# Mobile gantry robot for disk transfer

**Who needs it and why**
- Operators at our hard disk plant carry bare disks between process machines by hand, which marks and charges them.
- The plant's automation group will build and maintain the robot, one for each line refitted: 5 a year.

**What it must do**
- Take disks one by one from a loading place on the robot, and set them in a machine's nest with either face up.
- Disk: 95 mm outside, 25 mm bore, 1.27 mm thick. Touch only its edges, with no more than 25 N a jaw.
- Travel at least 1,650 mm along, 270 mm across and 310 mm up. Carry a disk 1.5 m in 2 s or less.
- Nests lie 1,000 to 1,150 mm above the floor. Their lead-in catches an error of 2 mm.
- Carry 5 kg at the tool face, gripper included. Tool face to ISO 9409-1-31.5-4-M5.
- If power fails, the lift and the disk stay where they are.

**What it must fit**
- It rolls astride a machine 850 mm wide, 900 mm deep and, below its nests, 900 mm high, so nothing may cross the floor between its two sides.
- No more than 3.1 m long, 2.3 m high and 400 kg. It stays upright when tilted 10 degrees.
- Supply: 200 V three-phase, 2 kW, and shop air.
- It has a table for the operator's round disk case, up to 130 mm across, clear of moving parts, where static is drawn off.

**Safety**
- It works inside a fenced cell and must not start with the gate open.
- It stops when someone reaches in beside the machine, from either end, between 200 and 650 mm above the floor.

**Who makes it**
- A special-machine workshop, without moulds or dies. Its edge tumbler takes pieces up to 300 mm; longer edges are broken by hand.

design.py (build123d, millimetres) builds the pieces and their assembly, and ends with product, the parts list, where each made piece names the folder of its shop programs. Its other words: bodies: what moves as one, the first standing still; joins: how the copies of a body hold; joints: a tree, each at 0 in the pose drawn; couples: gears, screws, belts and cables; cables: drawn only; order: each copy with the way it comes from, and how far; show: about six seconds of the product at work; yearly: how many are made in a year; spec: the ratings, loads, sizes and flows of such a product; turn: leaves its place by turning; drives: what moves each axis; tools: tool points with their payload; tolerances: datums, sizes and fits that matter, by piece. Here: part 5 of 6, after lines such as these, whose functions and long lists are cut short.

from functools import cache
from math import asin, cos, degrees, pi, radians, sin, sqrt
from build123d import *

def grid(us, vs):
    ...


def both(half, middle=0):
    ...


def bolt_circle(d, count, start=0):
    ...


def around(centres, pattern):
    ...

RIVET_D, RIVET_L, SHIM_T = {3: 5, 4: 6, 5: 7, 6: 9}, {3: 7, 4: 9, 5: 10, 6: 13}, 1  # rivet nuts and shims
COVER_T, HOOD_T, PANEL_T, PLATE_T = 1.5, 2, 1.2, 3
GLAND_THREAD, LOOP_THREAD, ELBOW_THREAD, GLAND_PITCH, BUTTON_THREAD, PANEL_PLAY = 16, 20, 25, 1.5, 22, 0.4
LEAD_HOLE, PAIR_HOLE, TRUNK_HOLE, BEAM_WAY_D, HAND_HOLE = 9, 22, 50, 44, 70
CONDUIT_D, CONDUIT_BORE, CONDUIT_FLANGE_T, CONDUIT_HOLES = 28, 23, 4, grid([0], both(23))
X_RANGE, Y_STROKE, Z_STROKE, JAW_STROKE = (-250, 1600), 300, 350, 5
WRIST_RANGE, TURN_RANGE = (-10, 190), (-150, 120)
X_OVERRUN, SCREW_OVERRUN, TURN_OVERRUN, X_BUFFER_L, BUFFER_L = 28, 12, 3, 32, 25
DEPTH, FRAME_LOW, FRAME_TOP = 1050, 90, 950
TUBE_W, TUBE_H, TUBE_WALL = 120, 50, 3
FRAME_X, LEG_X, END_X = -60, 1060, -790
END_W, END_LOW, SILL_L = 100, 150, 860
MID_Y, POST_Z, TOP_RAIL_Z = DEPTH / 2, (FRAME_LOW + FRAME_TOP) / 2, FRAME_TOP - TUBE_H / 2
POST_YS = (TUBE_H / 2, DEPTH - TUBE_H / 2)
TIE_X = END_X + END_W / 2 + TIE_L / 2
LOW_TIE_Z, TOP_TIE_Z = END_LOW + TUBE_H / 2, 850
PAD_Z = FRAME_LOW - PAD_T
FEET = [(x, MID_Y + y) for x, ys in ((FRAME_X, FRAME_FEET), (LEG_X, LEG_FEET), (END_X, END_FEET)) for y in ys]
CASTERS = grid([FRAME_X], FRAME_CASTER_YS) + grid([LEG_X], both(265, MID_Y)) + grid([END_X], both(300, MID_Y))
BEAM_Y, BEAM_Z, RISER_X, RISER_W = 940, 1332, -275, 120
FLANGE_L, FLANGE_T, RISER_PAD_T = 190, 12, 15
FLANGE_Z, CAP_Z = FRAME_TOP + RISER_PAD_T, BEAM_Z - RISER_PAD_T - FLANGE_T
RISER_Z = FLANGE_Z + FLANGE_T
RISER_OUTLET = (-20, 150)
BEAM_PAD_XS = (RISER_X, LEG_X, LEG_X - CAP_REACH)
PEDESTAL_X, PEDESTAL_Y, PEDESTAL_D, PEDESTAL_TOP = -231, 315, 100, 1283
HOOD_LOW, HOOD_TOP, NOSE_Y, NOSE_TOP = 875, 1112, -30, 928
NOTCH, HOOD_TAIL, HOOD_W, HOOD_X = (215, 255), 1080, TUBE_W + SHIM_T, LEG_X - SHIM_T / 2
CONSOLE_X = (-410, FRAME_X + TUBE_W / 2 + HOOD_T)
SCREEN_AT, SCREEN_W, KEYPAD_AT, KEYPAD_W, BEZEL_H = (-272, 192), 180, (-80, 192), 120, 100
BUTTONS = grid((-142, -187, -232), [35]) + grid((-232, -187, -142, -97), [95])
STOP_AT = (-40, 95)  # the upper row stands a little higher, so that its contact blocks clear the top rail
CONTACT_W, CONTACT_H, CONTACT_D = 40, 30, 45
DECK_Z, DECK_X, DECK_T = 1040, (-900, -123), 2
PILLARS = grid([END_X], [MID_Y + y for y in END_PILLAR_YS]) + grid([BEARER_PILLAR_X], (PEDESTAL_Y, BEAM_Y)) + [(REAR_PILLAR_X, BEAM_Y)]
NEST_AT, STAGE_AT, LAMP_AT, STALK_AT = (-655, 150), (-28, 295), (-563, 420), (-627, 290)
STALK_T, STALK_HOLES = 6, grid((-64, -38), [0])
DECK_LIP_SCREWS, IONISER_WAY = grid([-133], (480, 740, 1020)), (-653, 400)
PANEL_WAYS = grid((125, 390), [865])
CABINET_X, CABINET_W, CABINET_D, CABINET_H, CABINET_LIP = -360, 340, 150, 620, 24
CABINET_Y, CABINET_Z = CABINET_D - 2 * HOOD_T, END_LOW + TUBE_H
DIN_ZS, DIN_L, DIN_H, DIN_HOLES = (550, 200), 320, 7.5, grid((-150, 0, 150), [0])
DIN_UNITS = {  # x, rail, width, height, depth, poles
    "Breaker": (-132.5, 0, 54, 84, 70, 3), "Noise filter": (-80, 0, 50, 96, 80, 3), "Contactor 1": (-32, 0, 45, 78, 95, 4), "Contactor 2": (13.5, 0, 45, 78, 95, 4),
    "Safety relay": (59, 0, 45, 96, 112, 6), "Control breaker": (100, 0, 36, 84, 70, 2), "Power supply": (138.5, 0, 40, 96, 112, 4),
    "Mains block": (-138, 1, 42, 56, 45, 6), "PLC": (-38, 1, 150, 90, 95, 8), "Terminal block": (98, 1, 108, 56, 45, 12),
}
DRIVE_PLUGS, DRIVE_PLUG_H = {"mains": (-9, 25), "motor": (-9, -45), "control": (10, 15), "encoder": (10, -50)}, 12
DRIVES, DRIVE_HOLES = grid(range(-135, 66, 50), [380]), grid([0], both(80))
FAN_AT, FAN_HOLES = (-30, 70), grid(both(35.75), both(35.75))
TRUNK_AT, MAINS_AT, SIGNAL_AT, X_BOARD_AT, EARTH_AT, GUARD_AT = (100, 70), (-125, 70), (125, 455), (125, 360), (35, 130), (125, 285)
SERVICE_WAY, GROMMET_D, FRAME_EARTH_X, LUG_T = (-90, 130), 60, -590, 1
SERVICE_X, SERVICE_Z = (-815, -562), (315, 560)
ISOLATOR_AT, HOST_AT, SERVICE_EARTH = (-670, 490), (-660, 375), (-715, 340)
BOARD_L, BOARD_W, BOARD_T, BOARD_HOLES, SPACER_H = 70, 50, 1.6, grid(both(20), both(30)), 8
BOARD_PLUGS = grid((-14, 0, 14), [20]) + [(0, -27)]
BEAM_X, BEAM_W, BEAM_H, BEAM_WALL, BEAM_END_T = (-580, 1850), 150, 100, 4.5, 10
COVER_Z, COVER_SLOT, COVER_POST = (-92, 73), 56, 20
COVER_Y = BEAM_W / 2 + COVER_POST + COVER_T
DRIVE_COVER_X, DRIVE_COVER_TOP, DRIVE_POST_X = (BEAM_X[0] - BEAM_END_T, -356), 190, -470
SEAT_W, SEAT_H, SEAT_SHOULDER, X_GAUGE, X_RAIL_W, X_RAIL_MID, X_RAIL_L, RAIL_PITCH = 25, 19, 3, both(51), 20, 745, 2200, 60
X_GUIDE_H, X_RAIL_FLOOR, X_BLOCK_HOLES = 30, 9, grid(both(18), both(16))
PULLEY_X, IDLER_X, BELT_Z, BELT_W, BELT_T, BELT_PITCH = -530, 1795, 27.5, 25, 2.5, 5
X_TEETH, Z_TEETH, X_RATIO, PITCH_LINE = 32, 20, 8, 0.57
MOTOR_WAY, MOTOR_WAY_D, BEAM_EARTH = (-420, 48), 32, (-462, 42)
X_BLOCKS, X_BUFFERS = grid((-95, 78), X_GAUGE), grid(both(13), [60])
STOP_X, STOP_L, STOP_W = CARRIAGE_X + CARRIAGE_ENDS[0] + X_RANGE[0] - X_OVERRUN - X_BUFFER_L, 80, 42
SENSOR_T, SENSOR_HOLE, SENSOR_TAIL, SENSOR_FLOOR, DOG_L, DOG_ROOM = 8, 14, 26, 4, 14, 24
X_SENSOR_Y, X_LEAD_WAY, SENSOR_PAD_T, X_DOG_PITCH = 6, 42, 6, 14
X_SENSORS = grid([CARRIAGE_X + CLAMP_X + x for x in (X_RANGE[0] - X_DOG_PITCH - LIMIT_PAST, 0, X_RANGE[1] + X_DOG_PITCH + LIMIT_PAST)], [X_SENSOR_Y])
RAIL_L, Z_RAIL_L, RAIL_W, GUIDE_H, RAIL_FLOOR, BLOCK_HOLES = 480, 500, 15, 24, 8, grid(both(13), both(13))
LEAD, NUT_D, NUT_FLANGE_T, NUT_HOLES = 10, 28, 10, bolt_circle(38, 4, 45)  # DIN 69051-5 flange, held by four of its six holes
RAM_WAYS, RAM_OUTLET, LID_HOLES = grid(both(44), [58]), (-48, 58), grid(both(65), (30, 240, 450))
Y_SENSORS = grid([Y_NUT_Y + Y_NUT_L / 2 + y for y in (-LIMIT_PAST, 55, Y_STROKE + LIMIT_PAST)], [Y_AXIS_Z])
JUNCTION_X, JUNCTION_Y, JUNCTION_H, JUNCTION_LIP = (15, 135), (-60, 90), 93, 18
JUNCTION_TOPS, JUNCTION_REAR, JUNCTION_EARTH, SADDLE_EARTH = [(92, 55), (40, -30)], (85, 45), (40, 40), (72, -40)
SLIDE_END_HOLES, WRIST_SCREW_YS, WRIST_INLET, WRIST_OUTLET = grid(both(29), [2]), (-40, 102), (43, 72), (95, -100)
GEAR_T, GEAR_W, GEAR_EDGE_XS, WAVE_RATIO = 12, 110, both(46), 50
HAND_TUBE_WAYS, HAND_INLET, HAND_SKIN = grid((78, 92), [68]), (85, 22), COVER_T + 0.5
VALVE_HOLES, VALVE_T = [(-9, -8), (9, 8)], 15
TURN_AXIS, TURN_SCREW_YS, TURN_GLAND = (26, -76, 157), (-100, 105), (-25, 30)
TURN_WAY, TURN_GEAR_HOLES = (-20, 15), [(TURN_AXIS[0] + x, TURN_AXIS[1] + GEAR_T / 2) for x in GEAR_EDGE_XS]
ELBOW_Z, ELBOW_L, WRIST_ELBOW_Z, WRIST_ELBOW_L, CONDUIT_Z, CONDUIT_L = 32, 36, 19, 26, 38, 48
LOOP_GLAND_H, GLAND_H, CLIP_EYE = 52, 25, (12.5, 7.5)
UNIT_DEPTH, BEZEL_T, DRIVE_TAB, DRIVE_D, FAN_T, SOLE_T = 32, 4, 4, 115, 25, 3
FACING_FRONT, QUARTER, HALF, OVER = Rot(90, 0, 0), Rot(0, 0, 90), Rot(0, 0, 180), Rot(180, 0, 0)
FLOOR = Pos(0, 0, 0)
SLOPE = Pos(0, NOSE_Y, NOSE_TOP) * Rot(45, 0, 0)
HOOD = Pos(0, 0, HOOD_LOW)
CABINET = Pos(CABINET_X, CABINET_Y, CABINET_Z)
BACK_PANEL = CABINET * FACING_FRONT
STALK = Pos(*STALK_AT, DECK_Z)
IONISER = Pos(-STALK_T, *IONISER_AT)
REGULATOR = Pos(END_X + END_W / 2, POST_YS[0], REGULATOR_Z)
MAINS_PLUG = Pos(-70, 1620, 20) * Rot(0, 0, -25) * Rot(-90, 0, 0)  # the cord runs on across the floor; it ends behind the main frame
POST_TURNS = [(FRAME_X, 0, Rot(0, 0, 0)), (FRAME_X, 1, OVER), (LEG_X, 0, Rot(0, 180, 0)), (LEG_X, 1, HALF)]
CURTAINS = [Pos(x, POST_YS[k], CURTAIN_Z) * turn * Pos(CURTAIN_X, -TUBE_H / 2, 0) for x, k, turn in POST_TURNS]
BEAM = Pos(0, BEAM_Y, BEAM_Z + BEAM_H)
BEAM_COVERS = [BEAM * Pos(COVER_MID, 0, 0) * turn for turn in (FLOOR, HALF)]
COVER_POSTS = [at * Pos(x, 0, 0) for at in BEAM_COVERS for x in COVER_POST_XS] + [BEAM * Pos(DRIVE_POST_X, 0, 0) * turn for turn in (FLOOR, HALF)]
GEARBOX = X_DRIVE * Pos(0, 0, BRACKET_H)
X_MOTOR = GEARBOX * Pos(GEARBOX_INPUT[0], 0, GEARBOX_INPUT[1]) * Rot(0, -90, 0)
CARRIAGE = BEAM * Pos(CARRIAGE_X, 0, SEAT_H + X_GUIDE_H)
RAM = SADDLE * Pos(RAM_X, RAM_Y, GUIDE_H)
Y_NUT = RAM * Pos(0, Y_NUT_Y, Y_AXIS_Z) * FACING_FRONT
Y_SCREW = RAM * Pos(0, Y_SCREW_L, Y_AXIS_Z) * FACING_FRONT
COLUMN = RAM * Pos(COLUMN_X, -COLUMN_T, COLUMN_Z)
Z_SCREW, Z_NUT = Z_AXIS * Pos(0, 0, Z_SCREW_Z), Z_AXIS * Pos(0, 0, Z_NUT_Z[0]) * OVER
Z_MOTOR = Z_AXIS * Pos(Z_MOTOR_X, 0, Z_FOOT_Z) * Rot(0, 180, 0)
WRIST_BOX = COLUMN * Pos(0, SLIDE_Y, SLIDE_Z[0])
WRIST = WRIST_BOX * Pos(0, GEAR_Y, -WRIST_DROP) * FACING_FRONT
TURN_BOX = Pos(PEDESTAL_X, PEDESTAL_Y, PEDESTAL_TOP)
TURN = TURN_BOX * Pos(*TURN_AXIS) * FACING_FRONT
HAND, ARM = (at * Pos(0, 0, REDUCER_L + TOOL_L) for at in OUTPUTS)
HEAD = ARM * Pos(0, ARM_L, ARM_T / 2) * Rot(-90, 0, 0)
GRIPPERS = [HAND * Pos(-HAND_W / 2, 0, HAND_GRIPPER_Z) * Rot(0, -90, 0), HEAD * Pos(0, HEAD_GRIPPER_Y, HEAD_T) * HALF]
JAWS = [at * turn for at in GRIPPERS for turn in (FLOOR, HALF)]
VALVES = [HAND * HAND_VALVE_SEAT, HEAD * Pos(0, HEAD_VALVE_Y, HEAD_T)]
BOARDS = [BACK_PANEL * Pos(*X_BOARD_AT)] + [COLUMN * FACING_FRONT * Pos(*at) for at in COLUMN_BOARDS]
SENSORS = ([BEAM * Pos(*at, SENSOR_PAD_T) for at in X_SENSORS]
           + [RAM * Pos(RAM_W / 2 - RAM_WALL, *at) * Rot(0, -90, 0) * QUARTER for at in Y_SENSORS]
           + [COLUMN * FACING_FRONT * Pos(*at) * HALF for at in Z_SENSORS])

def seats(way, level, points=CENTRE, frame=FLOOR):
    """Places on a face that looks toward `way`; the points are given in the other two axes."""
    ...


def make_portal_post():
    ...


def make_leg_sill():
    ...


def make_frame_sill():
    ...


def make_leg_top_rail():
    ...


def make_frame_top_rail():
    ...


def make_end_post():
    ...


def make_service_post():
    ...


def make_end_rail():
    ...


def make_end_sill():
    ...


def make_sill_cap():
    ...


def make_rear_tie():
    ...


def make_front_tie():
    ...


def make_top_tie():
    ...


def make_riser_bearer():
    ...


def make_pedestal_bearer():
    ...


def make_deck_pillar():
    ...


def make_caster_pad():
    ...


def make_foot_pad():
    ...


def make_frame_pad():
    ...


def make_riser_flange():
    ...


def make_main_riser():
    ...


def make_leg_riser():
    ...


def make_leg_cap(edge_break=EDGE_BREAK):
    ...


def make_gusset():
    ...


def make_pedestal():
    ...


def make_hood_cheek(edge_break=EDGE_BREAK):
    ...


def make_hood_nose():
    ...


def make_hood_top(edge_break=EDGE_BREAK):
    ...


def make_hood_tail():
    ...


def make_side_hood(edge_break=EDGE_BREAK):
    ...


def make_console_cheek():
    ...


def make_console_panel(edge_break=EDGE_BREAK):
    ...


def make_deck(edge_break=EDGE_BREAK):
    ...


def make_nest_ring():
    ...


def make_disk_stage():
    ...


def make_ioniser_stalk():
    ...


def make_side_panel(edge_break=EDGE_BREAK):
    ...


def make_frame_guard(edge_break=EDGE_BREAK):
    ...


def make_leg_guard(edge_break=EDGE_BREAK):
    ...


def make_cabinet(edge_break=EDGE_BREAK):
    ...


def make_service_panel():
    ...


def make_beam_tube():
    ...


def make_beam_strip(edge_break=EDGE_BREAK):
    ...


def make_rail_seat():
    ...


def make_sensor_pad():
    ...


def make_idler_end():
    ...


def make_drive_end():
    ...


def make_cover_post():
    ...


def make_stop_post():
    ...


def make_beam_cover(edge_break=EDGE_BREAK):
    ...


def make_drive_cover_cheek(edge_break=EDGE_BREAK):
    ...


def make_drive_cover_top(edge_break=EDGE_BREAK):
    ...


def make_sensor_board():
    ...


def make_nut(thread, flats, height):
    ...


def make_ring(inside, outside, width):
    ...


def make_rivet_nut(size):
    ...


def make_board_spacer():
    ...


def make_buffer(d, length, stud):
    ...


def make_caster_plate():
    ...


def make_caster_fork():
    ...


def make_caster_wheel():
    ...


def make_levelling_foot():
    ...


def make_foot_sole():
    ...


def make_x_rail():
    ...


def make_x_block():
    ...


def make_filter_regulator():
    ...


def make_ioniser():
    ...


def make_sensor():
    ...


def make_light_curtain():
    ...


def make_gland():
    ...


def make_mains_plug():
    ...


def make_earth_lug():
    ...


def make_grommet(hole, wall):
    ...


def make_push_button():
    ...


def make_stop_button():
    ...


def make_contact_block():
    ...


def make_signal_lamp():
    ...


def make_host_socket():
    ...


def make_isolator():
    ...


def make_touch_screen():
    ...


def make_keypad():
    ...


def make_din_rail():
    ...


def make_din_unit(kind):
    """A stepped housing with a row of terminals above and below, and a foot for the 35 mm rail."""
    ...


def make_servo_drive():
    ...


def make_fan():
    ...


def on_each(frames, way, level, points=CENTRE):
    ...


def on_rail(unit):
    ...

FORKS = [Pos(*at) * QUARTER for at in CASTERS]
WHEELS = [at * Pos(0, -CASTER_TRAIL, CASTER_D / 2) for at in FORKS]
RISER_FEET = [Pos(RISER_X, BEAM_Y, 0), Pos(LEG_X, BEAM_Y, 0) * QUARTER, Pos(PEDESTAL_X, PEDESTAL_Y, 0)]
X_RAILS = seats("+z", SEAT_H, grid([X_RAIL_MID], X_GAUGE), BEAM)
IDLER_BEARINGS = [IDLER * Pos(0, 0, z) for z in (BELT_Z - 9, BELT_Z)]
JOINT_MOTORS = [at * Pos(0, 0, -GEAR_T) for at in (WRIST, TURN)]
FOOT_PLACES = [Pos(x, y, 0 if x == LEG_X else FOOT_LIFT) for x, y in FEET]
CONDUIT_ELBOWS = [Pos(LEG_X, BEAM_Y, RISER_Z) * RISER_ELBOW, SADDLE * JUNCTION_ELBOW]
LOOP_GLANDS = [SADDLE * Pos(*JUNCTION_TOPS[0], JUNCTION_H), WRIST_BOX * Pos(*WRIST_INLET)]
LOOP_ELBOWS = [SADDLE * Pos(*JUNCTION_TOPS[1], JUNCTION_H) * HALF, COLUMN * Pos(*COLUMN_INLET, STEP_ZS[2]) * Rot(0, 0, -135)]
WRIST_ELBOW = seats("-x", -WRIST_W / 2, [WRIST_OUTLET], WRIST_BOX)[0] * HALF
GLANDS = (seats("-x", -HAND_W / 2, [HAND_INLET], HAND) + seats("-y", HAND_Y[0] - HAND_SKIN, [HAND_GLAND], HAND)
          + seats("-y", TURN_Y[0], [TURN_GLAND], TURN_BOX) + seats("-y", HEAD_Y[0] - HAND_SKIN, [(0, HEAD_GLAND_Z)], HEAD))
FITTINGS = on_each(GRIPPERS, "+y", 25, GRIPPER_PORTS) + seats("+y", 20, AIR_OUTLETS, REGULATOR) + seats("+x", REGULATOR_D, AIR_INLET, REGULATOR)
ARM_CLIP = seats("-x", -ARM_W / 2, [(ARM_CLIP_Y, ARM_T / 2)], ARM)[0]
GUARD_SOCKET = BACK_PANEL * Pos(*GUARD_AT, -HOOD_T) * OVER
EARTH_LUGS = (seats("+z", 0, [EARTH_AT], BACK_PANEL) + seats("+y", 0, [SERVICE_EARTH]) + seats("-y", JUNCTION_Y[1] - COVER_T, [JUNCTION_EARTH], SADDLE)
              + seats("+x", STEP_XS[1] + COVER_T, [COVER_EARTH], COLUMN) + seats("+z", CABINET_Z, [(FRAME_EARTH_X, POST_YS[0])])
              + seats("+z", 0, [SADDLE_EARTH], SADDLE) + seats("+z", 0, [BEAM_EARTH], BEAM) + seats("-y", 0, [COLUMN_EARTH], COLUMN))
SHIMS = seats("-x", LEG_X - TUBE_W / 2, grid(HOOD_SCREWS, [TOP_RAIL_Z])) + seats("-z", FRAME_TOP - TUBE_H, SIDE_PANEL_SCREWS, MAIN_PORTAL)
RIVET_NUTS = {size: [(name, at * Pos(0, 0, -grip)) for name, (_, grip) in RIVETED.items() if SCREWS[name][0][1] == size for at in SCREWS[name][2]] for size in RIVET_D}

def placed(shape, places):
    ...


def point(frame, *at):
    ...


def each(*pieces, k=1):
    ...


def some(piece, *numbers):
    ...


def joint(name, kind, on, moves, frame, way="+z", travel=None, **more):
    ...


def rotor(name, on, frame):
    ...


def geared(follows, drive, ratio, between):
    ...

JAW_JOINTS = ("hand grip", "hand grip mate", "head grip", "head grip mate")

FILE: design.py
# The levelling feet are set with a spanner and held by their nuts: up to roll, all six down to work. They count with the frame
JOINTS = [
    # The controller keeps column and turn-over arm out of each other's way, and the hand above the hoods; the slides' ranges run from buffer to buffer
    joint("X", "slide", "frame", "carriage", CARRIAGE, "+x", (X_RANGE[0] - X_OVERRUN, X_RANGE[1] + X_OVERRUN), after={"turn": 45}),
    joint("Y", "slide", "carriage", "ram", Y_NUT, "+z", (-SCREW_OVERRUN, Y_STROKE + SCREW_OVERRUN)),
    joint("Z", "slide", "ram", "lift", Z_SCREW, "+z", (-Z_STROKE - SCREW_OVERRUN, SCREW_OVERRUN)),
    joint("wrist", "hinge", "lift", "hand", WRIST * Pos(0, 0, 24), "+z", WRIST_RANGE),
    joint("turn", "hinge", "frame", "arm", TURN * Pos(0, 0, 24), "+z", TURN_RANGE, after={"X": 300}),
    *(joint(name, "slide", "hand" if k <= 2 else "arm", f"jaw {k}", at * Pos(0, 0, 27), "-x", (0, JAW_STROKE)) for k, (name, at) in enumerate(zip(JAW_JOINTS, JAWS), 1)),
    rotor("X pulley", "frame", GEARBOX), rotor("X rotor", "frame", X_MOTOR), rotor("idler", "frame", IDLER_BEARINGS[1]),
    rotor("Y screw", "ram", Y_SCREW), rotor("Z screw", "ram", Z_SCREW), joint("Z rotor", "hinge", "ram", "Z rotor", Z_MOTOR, "-z"),
    rotor("wrist rotor", "lift", JOINT_MOTORS[0]), rotor("turn rotor", "frame", JOINT_MOTORS[1]),
    *(rotor(f"fork {k}", "frame", Pos(x, y, 68)) for k, (x, y) in enumerate(CASTERS, 1)),
    *(joint(f"wheel {k}", "hinge", f"fork {k}", f"wheel {k}", at, "+x") for k, at in enumerate(WHEELS, 1)),
]

COUPLES = [
    {"follows": "X pulley", "drive": "X", "ratio": 360 / (X_TEETH * BELT_PITCH), "between": each("X pulley", "Belt clamp"), "belt": "X belt-1"},
    {"follows": "idler", "drive": "X pulley", "between": each("Idler", "X pulley"), "belt": "X belt-1"},
    geared("X rotor", "X pulley", X_RATIO, each("Gearbox input", "Gearbox output")),
    geared("Y screw", "Y", 360 / LEAD, each("Y ball screw", "Y ball nut")),
    geared("Z screw", "Z", -360 / LEAD, each("Z ball screw", "Z ball nut")),
    {"follows": "Z rotor", "drive": "Z screw", "between": each("Z motor pulley", "Z screw pulley"), "belt": "Z belt-1"},
    geared("wrist rotor", "wrist", -WAVE_RATIO, each("Wave generator", "Flexspline")),
    geared("turn rotor", "turn", -WAVE_RATIO, each("Wave generator", "Flexspline", k=2)),
    geared("hand grip mate", "hand grip", 1, some("Gripper jaw", 2, 1)),
    geared("head grip mate", "head grip", 1, some("Gripper jaw", 4, 3)),
]


# Cables


def on(body, frame, *points):
    return [(body, Vector(point(frame, *p))) for p in points]


def fixed(*points):
    return on("frame", FLOOR, *points)


def in_cabinet(*points):
    return on("frame", BACK_PANEL, *points)


def cable(d, finish, route, sweep=6):
    """A cable along straight runs, its corners rounded over `sweep` diameters at most."""
    spots = [spot for _, spot in route]
    runs = [b - a for a, b in zip(spots, spots[1:])]
    room = [run.length * (0.98 if k in (0, len(runs) - 1) else 0.5) for k, run in enumerate(runs)]
    through = [(route[0][0], spots[0], runs[0])]
    for k, (body, corner) in enumerate(route[1:-1]):
        reach = min(room[k], room[k + 1], sweep * d)
        for spot, run in ((corner - runs[k].normalized() * reach, runs[k]), (corner + runs[k + 1].normalized() * reach, runs[k + 1])):
            if min((spot - through[-1][1]).length, (spot - spots[-1]).length) > 1.5:
                through.append((body, spot, run))
    through.append((route[-1][0], spots[-1], runs[-1]))
    return {"d": d, "finish": finish, "through": [[body, [round(v, 2) for v in spot], [round(v, 4) for v in run.normalized()]] for body, spot, run in through]}


def unbroken(d, finish, *runs):
    """One line along several runs, each beginning where the last ends; a run is a route, or a sleeve in which the line lies."""
    first, *others = ((run if isinstance(run, dict) else cable(d, finish, run))["through"] for run in runs)
    return {"d": d, "finish": finish, "through": first + [spot for run in others for spot in run[1:]]}


def terminal(unit, pole, side=-1):
    """A terminal of a unit on the DIN rails, in its upper (1) or lower (-1) row."""
    x, row, width, height, depth, poles = DIN_UNITS[unit]
    return (x + width * ((pole + 0.5) / poles - 0.5), DIN_ZS[row] + side * (height / 2 - 7), DIN_H + 0.7 * depth)


def drive_plug(k, plug):
    return (*around([DRIVES[k]], [DRIVE_PLUGS[plug]])[0], DRIVE_D + DRIVE_PLUG_H)


def patch(d, finish, a, b, out=150, hang=None):
    """A lead between two terminals in the cabinet; it stands `out` from the back, and may hang down to a height."""
    loop = [(a[0], hang, out), (b[0], hang, out)] if hang else []
    return cable(d, finish, in_cabinet(a, (*a[:2], out), *loop, (*b[:2], out), b), 12)


def leaving(start, hole, lane, out, behind=50, hang=None):
    x, y = around([hole], [lane])[0]
    loop = [(start[0], hang, out), (x - 50, hang, out)] if hang else []
    return in_cabinet(start, (*start[:2], out), *loop, (x, y, out), (x, y, -behind))


def into_beam(start, lane, out, hang=None):
    u, v = lane
    return leaving(start, TRUNK_AT, lane, out, hang=hang) + fixed((RISER_X + u, BEAM_Y - v, CABINET_Z + TRUNK_AT[1] + v), (RISER_X + u, BEAM_Y - v, BEAM_MID - u))


def down_leg_riser(lane, z):
    u, v = lane
    return fixed((LEG_X - u, BEAM_Y - v, BEAM_MID - u), (LEG_X - u, BEAM_Y - v, z))


def up_pedestal(lane, low, high):
    u, v = lane
    return (fixed((PEDESTAL_X + u, PEDESTAL_Y - v, low), (PEDESTAL_X + u, PEDESTAL_Y - v, RISER_Z + 50))
            + on("frame", TURN_BOX, (TURN_WAY[0] + u, TURN_WAY[1] - v, -60), (TURN_WAY[0] + u, TURN_WAY[1] - v, high)))


def to_service_panel(start, out, lane):
    """A lead from the cabinet through its side wall."""
    y, z = SERVICE_WAY[1] + lane[0], lane[1] - SERVICE_WAY[0]
    return in_cabinet(start, (*start[:2], out), (-100, y, z), (-240, y, z))


def to_console(start, lane, x, out):
    return leaving(start, SIGNAL_AT, lane, out) + fixed((x, 190, 860))


def contact(at, x=0, out=12):
    """The way into a button's contact block, from up the slope."""
    return on("frame", SLOPE, *((at[0] + x, at[1] + CONTACT_H / 2 + y, 5 - CONTACT_D) for y in (out, 0)))


def from_curtain(k):
    x, y, _ = point(CURTAINS[k])
    inside = POST_YS[k % 2]
    return fixed((x, inside, TOP_RAIL_Z), (x, inside, POST_Z), (x, y, POST_Z))


def sensor_tail(k, body, length=15):
    return on(body, SENSORS[k], (SENSOR_TAIL + length, 0, 4), (SENSOR_TAIL, 0, 4))


def board_plug(k, body, plug, out=40):
    return on(body, BOARDS[k], (*BOARD_PLUGS[plug], SPACER_H + BOARD_T), (*BOARD_PLUGS[plug], out))


def slack_loops(x, lane, loops):
    """Spare length that hangs before the side panel, between its two holes."""
    (near, z), (far, _) = PANEL_WAYS
    return fixed((-165, near, z + lane), (x, near, z + lane), *((x + k, *p) for k, p in enumerate(loops)), (x + len(loops), far, z + lane), (-165, far, z + lane))


BEAM_MID = BEAM_Z + BEAM_H / 2
RUBBER, LIGHT_SHEATH, GREY_SHEATH, AIR_TUBE, EARTH = "black rubber", "#b9b59a plastic", "grey plastic", "black plastic", "#6f8f2f plastic"
OUTLET_Z = RISER_Z + RISER_OUTLET[1]
LANES = bolt_circle(31, 13) + bolt_circle(17, 7)
MOTOR_LEAD, ENCODER_LEAD, SIGNAL_LEAD, AIR_LINE, EARTH_LEAD = (6, LIGHT_SHEATH), (5, LIGHT_SHEATH), (4, GREY_SHEATH), (4, AIR_TUBE), (3, EARTH)

# Conduit and sleeves of the free loops
CONDUIT = cable(CONDUIT_D, "#4c554e plastic", on("frame", CONDUIT_ELBOWS[0], (CONDUIT_L, 0, CONDUIT_Z), (CONDUIT_L + 70, 0, CONDUIT_Z))
                + fixed((1090, 1140, 1325), (985, 1300, 1425), (785, 1400, 1555), (480, 1340, 1650))
                + on("carriage", CONDUIT_ELBOWS[1], (CONDUIT_L + 60, 0, CONDUIT_Z), (CONDUIT_L, 0, CONDUIT_Z)), 12)
WRIST_LOOP = cable(13, RUBBER, on("carriage", LOOP_GLANDS[0], (0, 0, LOOP_GLAND_H), (0, 0, 220)) + on("carriage", FLOOR, (180, 920, 2015), (186, 820, 2075))
                   + on("ram", FLOOR, (190, 762, 1990)) + on("lift", LOOP_GLANDS[1], (0, 0, LOOP_GLAND_H)), 12)
COLUMN_LOOP = cable(16, RUBBER, on("carriage", LOOP_ELBOWS[0], (ELBOW_L, 0, ELBOW_Z), (162, 0, ELBOW_Z))
                    + on("ram", FLOOR, (-42, 470, 1665), (-38, 395, 1700), (-30, 375, 1790), (-20, 410, 1890), (-5, 520, 1972)) + on("ram", LOOP_ELBOWS[1], (ELBOW_L + 50, 0, ELBOW_Z), (ELBOW_L, 0, ELBOW_Z)), 12)
HAND_LOOP = cable(9, RUBBER, on("lift", WRIST_ELBOW, (WRIST_ELBOW_L, 0, WRIST_ELBOW_Z), (WRIST_ELBOW_L + 70, 0, WRIST_ELBOW_Z)) + on("lift", WRIST_BOX, (-102, -64, -100))
                  + on("hand", GLANDS[0], (0, 0, 80), (0, 0, GLAND_H)), 8)
ARM_LOOP = cable(9, RUBBER, on("frame", GLANDS[2], (0, 0, -8), (0, 0, 60)) + fixed((-328, 138, 1300), (-400, 146, 1380), (-392, 156, 1490), (-335, 170, 1540))
                 + on("arm", ARM_CLIP, (-40, *CLIP_EYE), (0, *CLIP_EYE)), 10)
HEAD_LOOP = cable(9, RUBBER, on("arm", ARM_CLIP, (0, *CLIP_EYE), (40, *CLIP_EYE)) + on("arm", HEAD, (-40, -115, -35), (-15, -140, 10)) + on("arm", GLANDS[3], (0, 0, 55), (0, 0, -8)), 10)


def to_junction(lane):
    return down_leg_riser(lane, OUTLET_Z) + on("frame", CONDUIT_ELBOWS[0], (0, 0, -18), (0, 0, CONDUIT_Z), (CONDUIT_L, 0, CONDUIT_Z)), CONDUIT


def trunk(start, k, out, hang=None):
    """From the cabinet up the main riser, along the beam, down the leg riser and through the conduit."""
    riser, conduit = to_junction(LANES[k])
    return into_beam(start, LANES[k], out, hang) + riser, conduit


INTO_JUNCTION = on("carriage", CONDUIT_ELBOWS[1], (CONDUIT_L, 0, CONDUIT_Z), (0, 0, CONDUIT_Z))
TO_COLUMN = (INTO_JUNCTION + on("carriage", CONDUIT_ELBOWS[1], (0, 0, -40)) + on("carriage", LOOP_ELBOWS[0], (0, 0, -55), (0, 0, -8), (0, 0, ELBOW_Z), (ELBOW_L, 0, ELBOW_Z)), COLUMN_LOOP)
TO_WRIST = (INTO_JUNCTION + on("carriage", LOOP_GLANDS[0], (0, 0, JUNCTION_REAR[1] - JUNCTION_H), (0, 0, LOOP_GLAND_H)), WRIST_LOOP)
INTO_COLUMN = on("ram", LOOP_ELBOWS[1], (ELBOW_L, 0, ELBOW_Z), (0, 0, ELBOW_Z), (0, 0, -8), (0, 0, -60))
INTO_WRIST = on("lift", LOOP_GLANDS[1], (0, 0, LOOP_GLAND_H))
TO_HAND = (INTO_WRIST + on("lift", LOOP_GLANDS[1], (0, 0, WRIST_OUTLET[1])) + on("lift", WRIST_ELBOW, (0, 0, -45), (0, 0, -7), (0, 0, WRIST_ELBOW_Z), (WRIST_ELBOW_L, 0, WRIST_ELBOW_Z)), HAND_LOOP)
BESIDE_GEAR = TURN_AXIS[0] - GEAR_W / 2 - 8
TO_HEAD = on("frame", TURN_BOX, *((BESIDE_GEAR, y, TURN_GLAND[1]) for y in (-35, TURN_AXIS[1]))) + on("frame", GLANDS[2], (0, 0, -20), (0, 0, -8))

# Rails:
#   200 V three-phase, 6 A, in cores of 1.5 mm2: plug, mains block, isolator, 15 A breaker, filter, contactors 1 and 2 in series, drives 1 to 5.
#     The filter also feeds the power supply, through the 3 A control breaker.
#   24 V, 5 A, from the power supply through the terminal block's 2 A fuses: PLC, safety relay, fan, ioniser, curtain senders and the drives' brakes.
#   Earth: from the mains block to cabinet, service panel, frame and beam; by its own lead to junction box, saddle, column plate and column cover; by its own core to each motor.
#     Lugs, pads and riser flanges lie on masked, bare metal, so the M12 joints bond risers, leg and pedestal.
#   Air, 0.1 MPa, which gives 18 N a jaw: the shop's tube plugs into the regulator's inlet; one tube goes up the pedestal to the head's valve, one with the trunk to the hand's.
# Each motor has one power cable (with its brake's cores) and one encoder cable, unbroken from its drive's plugs to its own; they are drawn in from the motor's end.
#   X (2.8 A, 9 A peak): drive 1, up the main riser. Turn-over (0.9 A, 2.7 A peak): drive 5, up the pedestal.
#   Y and Z (1.5 A, 4.5 A peak), wrist (0.9 A, 2.7 A peak): drives 2 to 4, by trunk, conduit and junction box, then the column loop or the wrist loop. Each drive switches its own brake.
#   The encoders of wrist and turn-over count whole turns without power; each is zeroed once against a stop pin.
# PLC inputs: a sensor board for each slide's home and limit sensors, the jaw switches and the pressure switch. PLC outputs: the lamp and both valves.
# Safety relay: a two-channel input each for stop button, front curtain, rear curtain, and, by the guard socket, the cell's gate and its stop buttons; also reset button and mirror contacts.
#   It drops both contactors and the valves' supply; the brakes close as the drives lose power; X and Y have none, and their drives short the windings.
#   The curtains only close the bay at floor level. The robot works inside the cell's fence, and does not start with its gate open or the guard socket empty; the stage is loaded then.
CABLES = [
    # Mains and earth
    cable(10, RUBBER, on("frame", MAINS_PLUG, (0, 0, 0), (0, 0, -60)) + fixed((-220, 1340, 6), (-485, 700, 6))
          + in_cabinet((*MAINS_AT, -170), (*MAINS_AT, 72), (*terminal("Mains block", 1)[:2], 72), terminal("Mains block", 1))),
    *(cable(8, RUBBER, to_service_panel(start, out, (v, 10)) + fixed((ISOLATOR_AT[0], 110, ISOLATOR_AT[1] + v / 2), (ISOLATOR_AT[0], UNIT_DEPTH - PLATE_T, ISOLATOR_AT[1] + v / 2)))
      for start, out, v in ((terminal("Mains block", 1, 1), 135, -9), (terminal("Breaker", 1, 1), 190, 9))),
    patch(*EARTH_LEAD, terminal("Mains block", 5), (EARTH_AT[0], EARTH_AT[1] + 13, 5), 55, 118),
    cable(*EARTH_LEAD, to_service_panel(terminal("Mains block", 4), 85, (14, -4)) + on("frame", EARTH_LUGS[1], (0, 13, 35), (0, 13, 5))),
    cable(*EARTH_LEAD, on("frame", EARTH_LUGS[1], (0, 13, 5), (0, 13, 25)) + on("frame", EARTH_LUGS[4], (0, 13, 125), (0, 13, 5))),
    cable(*EARTH_LEAD, into_beam(terminal("Mains block", 4, 1), LANES[16], 126) + on("frame", BEAM, (MOTOR_WAY[0], MOTOR_WAY[1] - 8, -50), (MOTOR_WAY[0], MOTOR_WAY[1] - 8, 30))
          + on("frame", EARTH_LUGS[6], (0, 13, 30), (0, 13, 5))),
    unbroken(*EARTH_LEAD, *trunk(terminal("Mains block", 5, 1), 13, 120), INTO_JUNCTION + on("carriage", CONDUIT_ELBOWS[1], (0, 0, -35)) + on("carriage", EARTH_LUGS[2], (0, 13, 33), (0, 13, 5))),
    cable(*EARTH_LEAD, on("carriage", EARTH_LUGS[2], (0, 13, 5), (0, 13, 60)) + on("carriage", EARTH_LUGS[5], (0, 13, 70), (0, 13, 5))),
    unbroken(*EARTH_LEAD, on("carriage", EARTH_LUGS[5], (0, 13, 5), (0, 13, 30)) + TO_COLUMN[0][-3:], COLUMN_LOOP, INTO_COLUMN + on("ram", EARTH_LUGS[7], (0, 13, 40), (0, 13, 5))),
    cable(*EARTH_LEAD, on("ram", EARTH_LUGS[7], (0, 13, 5), (0, 13, 85)) + on("ram", EARTH_LUGS[3], (0, 13, 30), (0, 13, 5))),
    patch(8, RUBBER, terminal("Breaker", 1), terminal("Noise filter", 1), 100),
    patch(8, RUBBER, terminal("Noise filter", 0, 1), terminal("Contactor 1", 1, 1), 110),
    patch(8, RUBBER, terminal("Contactor 1", 1), terminal("Contactor 2", 1, 1), 130),
    patch(8, RUBBER, terminal("Contactor 2", 1), drive_plug(4, "mains"), 160),
    *(patch(8, RUBBER, drive_plug(k + 1, "mains"), drive_plug(k, "mains"), 154) for k in range(4)),
    patch(7, RUBBER, terminal("Noise filter", 2, 1), terminal("Control breaker", 0, 1), 185),
    patch(6, RUBBER, terminal("Control breaker", 1), terminal("Power supply", 0, 1), 140),
    # 24 V, safety and control wiring
    patch(5, GREY_SHEATH, terminal("Power supply", 3), terminal("Terminal block", 11, 1), 140),
    patch(*SIGNAL_LEAD, terminal("Terminal block", 1, 1), terminal("PLC", 7, 1), 100),
    patch(*SIGNAL_LEAD, terminal("Terminal block", 3, 1), drive_plug(4, "control"), 150),
    patch(*SIGNAL_LEAD, terminal("Terminal block", 5, 1), terminal("Safety relay", 2, 1), 172),
    *(patch(3, GREY_SHEATH, terminal("Safety relay", k - 1, 1), terminal(f"Contactor {k}", 3, 1), 136 - 12 * k) for k in (1, 2)),
    *(patch(*SIGNAL_LEAD, terminal("Safety relay", 3, side), terminal("PLC", pole, 1), out) for side, pole, out in ((1, 4, 182), (-1, 5, 176))),
    cable(5, GREY_SHEATH, in_cabinet(terminal("Safety relay", 2), (*terminal("Safety relay", 2)[:2], 166), (*GUARD_AT, 150), (*GUARD_AT, UNIT_DEPTH - HOOD_T))),
    patch(*SIGNAL_LEAD, terminal("PLC", 0, 1), drive_plug(0, "control"), 178),
    *(patch(*SIGNAL_LEAD, drive_plug(k, "control"), drive_plug(k + 1, "control"), 145) for k in range(4)),
    *(patch(2, GREY_SHEATH, terminal("Terminal block", k), (FAN_AT[0] + 26 + 6 * k, FAN_AT[1] + 32 - 6 * k, FAN_T), 80) for k in (0, 1)),
    cable(*SIGNAL_LEAD, board_plug(0, "frame", 3, 120) + in_cabinet((100, 260, 120), (*terminal("PLC", 3, 1)[:2], 120), terminal("PLC", 3, 1))),
    cable(5, GREY_SHEATH, to_service_panel(terminal("PLC", 2), 100, (0, -14)) + fixed((HOST_AT[0], 70, HOST_AT[1]), (HOST_AT[0], UNIT_DEPTH - PLATE_T, HOST_AT[1]))),
    cable(3, GREY_SHEATH, to_service_panel(terminal("PLC", 1), 92, (-14, -8)) + on("frame", REGULATOR, (10, 50, -38), (10, 20, -38))),
    # Console, lamp, ioniser and light curtains
    cable(*SIGNAL_LEAD, to_console(terminal("PLC", 1, 1), (-20, 8), SCREEN_AT[0], 184) + on("frame", SLOPE, (*SCREEN_AT, -UNIT_DEPTH - 22), (*SCREEN_AT, -UNIT_DEPTH))),
    cable(*SIGNAL_LEAD, on("frame", SLOPE, *((x, SCREEN_AT[1], -UNIT_DEPTH - z) for x, z in ((SCREEN_AT[0] + 50, 0), (SCREEN_AT[0] + 50, 25), (KEYPAD_AT[0], 25), (KEYPAD_AT[0], 0))))),
    cable(*SIGNAL_LEAD, to_console(terminal("PLC", 2, 1), (-14, 16), BUTTONS[0][0], 189) + on("frame", SLOPE, (*BUTTONS[0], -CONTACT_D - 22), (*BUTTONS[0], -CONTACT_D))),
    *(cable(2, GREY_SHEATH, on("frame", SLOPE, (*a, -CONTACT_D), (*a, -CONTACT_D - 8), (*b, -CONTACT_D - 8), (*b, -CONTACT_D))) for a, b in zip(BUTTONS, BUTTONS[1:-1])),
    *(cable(3, GREY_SHEATH, to_console(terminal("Safety relay", pole, side), lane, -150, 138) + on("frame", SLOPE, (-150, at[1] + CONTACT_H / 2 + out, -60)) + contact(at, x, out))
      for pole, side, lane, at, x, out in ((4, -1, (-10, 10), BUTTONS[-1], 0, 16), (5, -1, (-5, 15), STOP_AT, -10, 22), (5, 1, (-5, 21), STOP_AT, 10, 28))),
    cable(3, RUBBER, leaving(terminal("PLC", 7), SIGNAL_AT, (4, 22), 140, 100) + slack_loops(-100, -4, [(124, 835), (122, 780), (146, 700), (180, 770), (172, 850), (205, 830), (240, 750), (300, 722), (350, 780)])
          + fixed((-200, 420, 850), (*LAMP_AT, 850), (*LAMP_AT, DECK_Z - UNIT_DEPTH)), 30),
    cable(3, RUBBER, leaving(terminal("Terminal block", 9, 1), SIGNAL_AT, (12, 18), 88, 100)
          + slack_loops(-90, 4, [(250, 880), (370, 850), (325, 690), (380, 620), (470, 640), (560, 720), (450, 700), (405, 610), (490, 570), (570, 650), (630, 730), (600, 830), (480, 830), (410, 770), (500, 680), (580, 720), (450, 800)])
          + fixed((*IONISER_WAY, 860)) + on("frame", STALK * IONISER, (-20, 250, 0), (-20, 115, 0)), 30),
    *(cable(5, GREY_SHEATH, leaving(terminal("Safety relay", k), SIGNAL_AT, (20, v), 135 + v) + fixed((-175, MID_Y + y, 780), (-175, MID_Y + y, TOP_RAIL_Z), (-15, MID_Y + y, TOP_RAIL_Z)) + from_curtain(k))
      for k, v, y in ((0, 8, -4), (1, -2, 4))),
    *(cable(5, GREY_SHEATH, into_beam(terminal("Terminal block", 4 + 2 * k), lane, 80 + 6 * k) + down_leg_riser(lane, TOP_RAIL_Z) + from_curtain(k)) for k, lane in ((2, LANES[3]), (3, LANES[10]))),
    # Traverse motor and sensors
    *(cable(*lead, into_beam(drive_plug(0, plug), lane, out) + on("frame", BEAM, (MOTOR_WAY[0] + x, MOTOR_WAY[1], -50), (MOTOR_WAY[0] + x, MOTOR_WAY[1], 30)) + on("frame", X_MOTOR, (0, 72, z), (0, 39, z)))
      for lead, plug, lane, out, x, z in ((MOTOR_LEAD, "motor", LANES[6], 178, -5, -23), (ENCODER_LEAD, "encoder", LANES[7], 186, 5, -88))),
    *(cable(3, RUBBER, into_beam((*around([X_BOARD_AT], [BOARD_PLUGS[k]])[0], SPACER_H + BOARD_T), LANES[17 + k], 70) + on("frame", BEAM, (x + X_LEAD_WAY, y, -46 - 4 * k)) + sensor_tail(k, "frame", X_LEAD_WAY - SENSOR_TAIL), 3.3)
      for k, (x, y) in enumerate(X_SENSORS)),
    CONDUIT, COLUMN_LOOP, WRIST_LOOP, HAND_LOOP, ARM_LOOP, HEAD_LOOP,
    # Column and ram
    *(unbroken(*lead, *trunk(drive_plug(1, plug), k, out, 37), *TO_COLUMN, INTO_COLUMN + on("ram", COLUMN, (-154, y, 195), (-156, y, 112)) + on("ram", RAM, (-44, -30, z), (RAM_OUTLET[0], RAIL_L + 20, z), *end))
      for lead, plug, k, out, y, z, end in ((MOTOR_LEAD, "motor", 0, 150, -62, 54, [(-75, 510, 75), (-85, 520, 40), (-39, 515, 45)]), (ENCODER_LEAD, "encoder", 1, 156, -52, 62, [(-66, 560, 50), (-39, 560, 45)]))),
    *(unbroken(*lead, *trunk(drive_plug(2, plug), k, out, 59), *TO_COLUMN, INTO_COLUMN + on("ram", Z_MOTOR, (side, 36, -150), (side, 35, z), (8, 35, z)))
      for lead, plug, k, out, side, z in ((MOTOR_LEAD, "motor", 2, 157, 40, -23), (ENCODER_LEAD, "encoder", 4, 163, 30, -106))),
    *(unbroken(*SIGNAL_LEAD, *trunk(terminal("PLC", 2 + k), lane, 112 + 6 * k, 22), *TO_COLUMN, INTO_COLUMN + board_plug(k, "ram", 3, 55)[::-1]) for k, lane in ((1, 5), (2, 8))),
    *(cable(3, RUBBER, board_plug(1, "ram", k, 30) + on("ram", COLUMN, (-104 + 4 * k, -16, 215), (-92 + 4 * k, -16, 95)) + on("ram", RAM, (40 + 4 * k, 20, 58), (44 + 4 * k, y + 30, 72), (56, y + SENSOR_TAIL + 15, 72)) + sensor_tail(3 + k, "ram"))
      for k, (y, _) in enumerate(Y_SENSORS)),
    *(cable(3, RUBBER, board_plug(2, "ram", k, 26 + 4 * k) + on("ram", COLUMN, *way) + sensor_tail(6 + k, "ram", 11))
      for k, way in enumerate(([(-46, -18, 390), (-37, -5, 410)], [(-46, -22, 380), (-33, -5, 405)], [(-48, -30, 335), (-46, -4, 295)]))),
    # Wrist and hand
    *(unbroken(*lead, *trunk(drive_plug(3, plug), k, out, 81), *TO_WRIST, INTO_WRIST + on("lift", LOOP_GLANDS[1], (0, 0, -40)) + on("lift", JOINT_MOTORS[0], *way, (8, 25, z)))
      for lead, plug, k, out, way, z in ((MOTOR_LEAD, "motor", 12, 164, [(35, 25, -23)], -23), (ENCODER_LEAD, "encoder", 11, 170, [], -102))),
    unbroken(*SIGNAL_LEAD, *trunk(terminal("PLC", 5), 9, 110, 22), *TO_WRIST, *TO_HAND, on("hand", GLANDS[0], (0, 0, -8), (0, 0, -50)) + on("hand", HAND, (16, 0, 20), (-13.5, 0, 36)) + on("hand", VALVES[0], (0, -36, 8))),
    unbroken(*AIR_LINE, on("frame", FITTINGS[4], (0, 0, 16)) + fixed((-716, 600, 262), (RISER_X, BEAM_Y, 330), (RISER_X, BEAM_Y, BEAM_MID)) + to_junction((0, 0))[0], CONDUIT, *TO_WRIST, *TO_HAND,
             on("hand", GLANDS[0], (0, 0, -8), (0, 0, -55)) + on("hand", VALVES[0], (0, 0, 43), (0, 0, VALVE_T))),
    cable(4, RUBBER, on("hand", GRIPPERS[0], (15, -25, 12), (15, -75, 12)) + on("hand", GLANDS[1], (0, 0, 45), (0, 0, -30)) + on("hand", VALVES[0], (-4, -50, 8), (-4, -36, 8))),
    *(cable(*AIR_LINE, on("hand", HAND, (-6.5, y - 23, 40), (18, y - 23, 40), (18, y, z), (-reach, y, z)) + on("hand", at, (0, 0, 32), (0, 0, 16))) for (y, z), at, reach in zip(HAND_TUBE_WAYS, FITTINGS[:2], (62, 78))),
    # Turn-over unit
    *(cable(*lead, leaving(drive_plug(4, plug), SIGNAL_AT, lane, out) + up_pedestal(lane, CABINET_Z + SIGNAL_AT[1] + lane[1], TURN_AXIS[2] + 25) + on("frame", JOINT_MOTORS[1], (-8, 25, z)))
      for lead, plug, lane, out, z in ((MOTOR_LEAD, "motor", (-12, -6), 162, -23), (ENCODER_LEAD, "encoder", (-8, -14), 168, -102))),
    unbroken(*SIGNAL_LEAD, leaving(terminal("PLC", 6, 1), SIGNAL_AT, (4, -4), 146) + up_pedestal((4, -4), CABINET_Z + SIGNAL_AT[1] - 4, TURN_GLAND[1]) + TO_HEAD, ARM_LOOP, HEAD_LOOP,
             on("arm", GLANDS[3], (0, 0, -8), (0, 0, -50)) + on("arm", VALVES[1], (0, -36, 8))),
    unbroken(*AIR_LINE, on("frame", FITTINGS[5], (0, 0, 16)) + fixed((-700, 300, 262)) + up_pedestal((-2, 10), 420, TURN_GLAND[1]) + TO_HEAD, ARM_LOOP, HEAD_LOOP,
             on("arm", GLANDS[3], (0, 0, -8), (0, 0, -50)) + on("arm", VALVES[1], (11.5, -50, 8), (11.5, -15, 8))),
    cable(3, RUBBER, on("arm", VALVES[1], (0, 36, 8)) + on("arm", GRIPPERS[1], (0, 25, 8))),
    *(cable(*AIR_LINE, on("arm", VALVES[1], (x, 15, 8), (x, 50, 8)) + on("arm", at, (0, 0, 35), (0, 0, 16))) for x, at in zip((11.5, -11.5), FITTINGS[2:4])),
]


if __name__ == "__main__":
    assembly = Compound(children=[
        *placed(make_portal_post(), [Pos(x, POST_YS[k], POST_Z) * turn for x, k, turn in POST_TURNS]),  # Portal post
        Pos(FRAME_X, MID_Y, FRAME_LOW + TUBE_H / 2) * make_frame_sill(),  # Frame sill-1
        Pos(LEG_X, MID_Y, FRAME_LOW + TUBE_H / 2) * make_leg_sill(),  # Leg sill-1
        Pos(FRAME_X, MID_Y, TOP_RAIL_Z) * make_frame_top_rail(),  # Frame top rail-1
        Pos(LEG_X, MID_Y, TOP_RAIL_Z) * make_leg_top_rail(),  # Leg top rail-1
        Pos(END_X, POST_YS[0], (FRAME_TOP + END_LOW) / 2) * make_service_post(),  # Service post-1
        Pos(END_X, POST_YS[1], (FRAME_TOP + END_LOW) / 2) * HALF * make_end_post(),  # End post-1
        *placed(make_end_rail(), [Pos(END_X, MID_Y, LOW_TIE_Z), Pos(END_X, MID_Y, TOP_RAIL_Z) * OVER]),  # End rail
        Pos(END_X, MID_Y, (END_LOW + FRAME_LOW) / 2) * make_end_sill(),  # End sill-1
        *placed(make_sill_cap(), [Pos(END_X, MID_Y, (END_LOW + FRAME_LOW) / 2) * turn * FACING_FRONT * Pos(0, 0, SILL_L / 2) for turn in (FLOOR, HALF)]),  # Sill cap
        Pos(TIE_X, POST_YS[0], LOW_TIE_Z) * make_front_tie(),  # Front tie-1
        Pos(TIE_X, POST_YS[1], LOW_TIE_Z) * make_rear_tie(),  # Rear tie-1
        Pos(TIE_X, POST_YS[0], TOP_TIE_Z) * make_top_tie(),  # Top tie-1
        Pos(TIE_X, BEAM_Y, TOP_RAIL_Z) * make_riser_bearer(),  # Riser bearer-1
        Pos(TIE_X, PEDESTAL_Y, TOP_RAIL_Z) * make_pedestal_bearer(),  # Pedestal bearer-1
        *placed(make_deck_pillar(), seats("+z", FRAME_TOP, PILLARS + around([STALK_AT], STALK_HOLES))),  # Deck pillar
        *placed(make_caster_pad(), seats("+z", PAD_Z, CASTERS)),  # Caster pad
        *placed(make_foot_pad(), seats("+z", PAD_Z, FEET)),  # Foot pad
        *placed(make_frame_pad(), [at * Pos(0, 0, FRAME_TOP) for at in RISER_FEET]),  # Frame pad
        *placed(make_rivet_nut(3), [at for _, at in RIVET_NUTS[3]]),  # Rivet nut M3
        *placed(make_rivet_nut(4), [at for _, at in RIVET_NUTS[4]]),  # Rivet nut M4
        *placed(make_rivet_nut(5), [at for _, at in RIVET_NUTS[5]]),  # Rivet nut M5
        *placed(make_rivet_nut(6), [at for _, at in RIVET_NUTS[6]]),  # Rivet nut M6
        *placed(make_ring(5.3, 10, SHIM_T), SHIMS),  # Shim
        *placed(make_caster_plate(), seats("+z", 0, CASTERS)),  # Caster plate
        *placed(make_caster_fork(), FORKS),  # Caster fork
        *placed(make_caster_wheel(), WHEELS),  # Caster wheel
        *placed(make_levelling_foot(), FOOT_PLACES),  # Levelling foot
        *placed(make_foot_sole(), FOOT_PLACES),  # Foot sole
        *placed(make_nut(16, 24, 14.8), seats("-z", PAD_Z, FEET)),  # Foot nut
        *placed(make_riser_flange(), [at * Pos(0, 0, FLANGE_Z) for at in RISER_FEET] + [Pos(RISER_X, BEAM_Y, CAP_Z)]),  # Riser flange
        Pos(RISER_X, BEAM_Y, RISER_Z) * make_main_riser(),  # Main riser-1
        Pos(LEG_X, BEAM_Y, RISER_Z) * make_leg_riser(),  # Leg riser-1
        Pos(LEG_X, BEAM_Y, CAP_Z) * make_leg_cap(),  # Leg cap-1
        Pos(LEG_X - RISER_W / 2, BEAM_Y, CAP_Z) * make_gusset(),  # Gusset-1
        Pos(PEDESTAL_X, PEDESTAL_Y, RISER_Z) * make_pedestal(),  # Pedestal-1
        *placed(make_hood_cheek(), [HOOD * Pos(x, 0, 0) for x in both((HOOD_W + HOOD_T) / 2, HOOD_X)]),  # Hood cheek
        HOOD * Pos(HOOD_X, 0, 0) * make_hood_nose(),  # Hood nose-1
        HOOD * Pos(HOOD_X, 0, 0) * make_hood_top(),  # Hood top-1
        HOOD * Pos(HOOD_X, 0, 0) * make_hood_tail(),  # Hood tail-1
        Pos(FRAME_X, NOTCH[1], FRAME_TOP) * make_side_hood(),  # Side hood-1
        *placed(make_console_cheek(), [HOOD * Pos(x, 0, 0) for x in (CONSOLE_X[0] + HOOD_T / 2, CONSOLE_X[1] - HOOD_T / 2)]),  # Console cheek
        HOOD * make_console_panel(),  # Console panel-1
        Pos(0, 0, DECK_Z) * make_deck(),  # Deck-1
        Pos(*NEST_AT, DECK_Z) * make_nest_ring(),  # Nest ring-1
        Pos(*STAGE_AT, HOOD_TOP) * make_disk_stage(),  # Disk stage-1
        STALK * make_ioniser_stalk(),  # Ioniser stalk-1
        STALK * IONISER * make_ioniser(),  # Ioniser-1
        Pos(FRAME_X, MID_Y, POST_Z) * make_side_panel(),  # Side panel-1
        *placed(make_light_curtain(), CURTAINS),  # Light curtain
        *placed(make_frame_guard(), CURTAINS[:2]),  # Frame guard
        *placed(make_leg_guard(), CURTAINS[2:]),  # Leg guard
        SLOPE * Pos(*SCREEN_AT) * make_touch_screen(),  # Touch screen-1
        SLOPE * Pos(*KEYPAD_AT) * make_keypad(),  # Keypad-1
        *placed(make_push_button(), seats("+z", 0, BUTTONS, SLOPE)),  # Push button
        SLOPE * Pos(*STOP_AT) * make_stop_button(),  # Stop button-1
        *placed(make_contact_block(), seats("+z", 0, BUTTONS + [STOP_AT], SLOPE)),  # Contact block
        Pos(*LAMP_AT, DECK_Z) * make_signal_lamp(),  # Signal lamp-1
        Pos(SERVICE_X[0], 0, SERVICE_Z[0]) * make_service_panel(),  # Service panel-1
        FACING_FRONT * Pos(*ISOLATOR_AT, PLATE_T) * make_isolator(),  # Isolator-1

        FACING_FRONT * Pos(*HOST_AT, PLATE_T) * make_host_socket(),  # Host socket-1
        GUARD_SOCKET * make_host_socket(),  # Guard socket-1
        *placed(make_nut(BUTTON_THREAD, 27, 6), seats("-z", -HOOD_T, BUTTONS + [STOP_AT], SLOPE) + seats("-z", DECK_Z - DECK_T, [LAMP_AT]) + seats("+y", 0, [ISOLATOR_AT, HOST_AT]) + [BACK_PANEL * Pos(*GUARD_AT)]),  # Panel nut
        REGULATOR * make_filter_regulator(),  # Filter regulator-1
        CABINET * make_cabinet(),  # Cabinet-1
        *placed(make_din_rail(), seats("+z", 0, grid([0], DIN_ZS), BACK_PANEL)),  # DIN rail
        on_rail("Breaker") * make_din_unit("Breaker"),  # Breaker-1
        on_rail("Noise filter") * make_din_unit("Noise filter"),  # Noise filter-1
        *placed(make_din_unit("Contactor 1"), [on_rail("Contactor 1"), on_rail("Contactor 2")]),  # Contactor
        on_rail("Safety relay") * make_din_unit("Safety relay"),  # Safety relay-1
        on_rail("Control breaker") * make_din_unit("Control breaker"),  # Control breaker-1
        on_rail("Mains block") * make_din_unit("Mains block"),  # Mains block-1
        on_rail("Power supply") * make_din_unit("Power supply"),  # Power supply-1
        on_rail("PLC") * make_din_unit("PLC"),  # PLC-1
        on_rail("Terminal block") * make_din_unit("Terminal block"),  # Terminal block-1
        *placed(make_servo_drive(), seats("+z", 0, DRIVES, BACK_PANEL)),  # Servo drive
        BACK_PANEL * Pos(*FAN_AT) * make_fan(),  # Fan-1
        *placed(make_grommet(GROMMET_D, HOOD_T), seats("+z", 0, [TRUNK_AT, SIGNAL_AT], BACK_PANEL) + seats("+x", HOOD_T - CABINET_W / 2, [SERVICE_WAY], CABINET)),  # Grommet
        BACK_PANEL * Pos(*MAINS_AT, -HOOD_T) * OVER * make_gland(),  # Mains gland-1
        BACK_PANEL * Pos(*MAINS_AT) * make_nut(GLAND_THREAD, 22, 5),  # Mains gland nut-1
        MAINS_PLUG * make_mains_plug(),  # Mains plug-1
        *placed(make_earth_lug(), EARTH_LUGS),  # Earth lug
        *placed(make_nut(4, 7, 3.2), on_each(EARTH_LUGS[:4], "+z", LUG_T)),  # Earth nut
        *placed(make_sensor_board(), [at * Pos(0, 0, SPACER_H) for at in BOARDS]),  # Sensor board
        *placed(make_board_spacer(), on_each(BOARDS, "+z", 0, BOARD_HOLES)),  # Board spacer
        BEAM * make_beam_tube(),  # Beam tube-1
        *placed(make_frame_pad(), seats("+z", BEAM_Z - RISER_PAD_T, grid(BEAM_PAD_XS, [BEAM_Y]))),  # Beam pad
        *placed(make_rail_seat(), [BEAM * Pos(X_RAIL_MID, y, 0) * turn for y, turn in zip(X_GAUGE, (HALF, FLOOR))]),  # Rail seat
        *placed(make_sensor_pad(), seats("+z", 0, X_SENSORS, BEAM)),  # Sensor pad
        BEAM * Pos(0, 0, -BEAM_H) * make_beam_strip(),  # Beam strip-1
        BEAM * Pos(BEAM_X[0], 0, 0) * make_drive_end(),  # Drive end-1
        BEAM * Pos(BEAM_X[1], 0, 0) * make_idler_end(),  # Idler end-1
        *placed(make_cover_post(), [at * Pos(0, -(BEAM_W + COVER_POST) / 2, 0) for at in COVER_POSTS]),  # Cover post
        BEAM * Pos(STOP_X, 0, 0) * make_stop_post(),  # Stop post-1
        *placed(make_beam_cover(), BEAM_COVERS),  # Beam cover
        *placed(make_drive_cover_cheek(), [BEAM * Pos(DRIVE_POST_X, y, 0) for y in both(COVER_Y - COVER_T / 2)]),  # Drive cover cheek
        BEAM * Pos(DRIVE_POST_X, 0, 0) * make_drive_cover_top(),  # Drive cover top-1
        *placed(make_x_rail(), X_RAILS),  # X rail
        *placed(make_x_block(), seats("+z", -X_GUIDE_H, X_BLOCKS, CARRIAGE)),  # X block
        *placed(make_buffer(25, X_BUFFER_L, 6), seats("+x", STOP_X, X_BUFFERS, BEAM) + seats("-x", BEAM_X[1], X_BUFFERS, BEAM)),  # X buffer
        *placed(make_sensor(), SENSORS),  # Limit sensor
        *placed(make_grommet(LEAD_HOLE, BEAM_WALL), seats("+z", 0, around(X_SENSORS, [(X_LEAD_WAY, 0)]), BEAM)),  # Sensor grommet
        BEAM * Pos(*MOTOR_WAY) * make_grommet(MOTOR_WAY_D, BEAM_WALL),  # Beam grommet-1
        *placed(make_grommet(BEAM_WAY_D, BEAM_WALL), seats("-z", -BEAM_H, grid((RISER_X, LEG_X), [0]), BEAM)),  # Trunk grommet
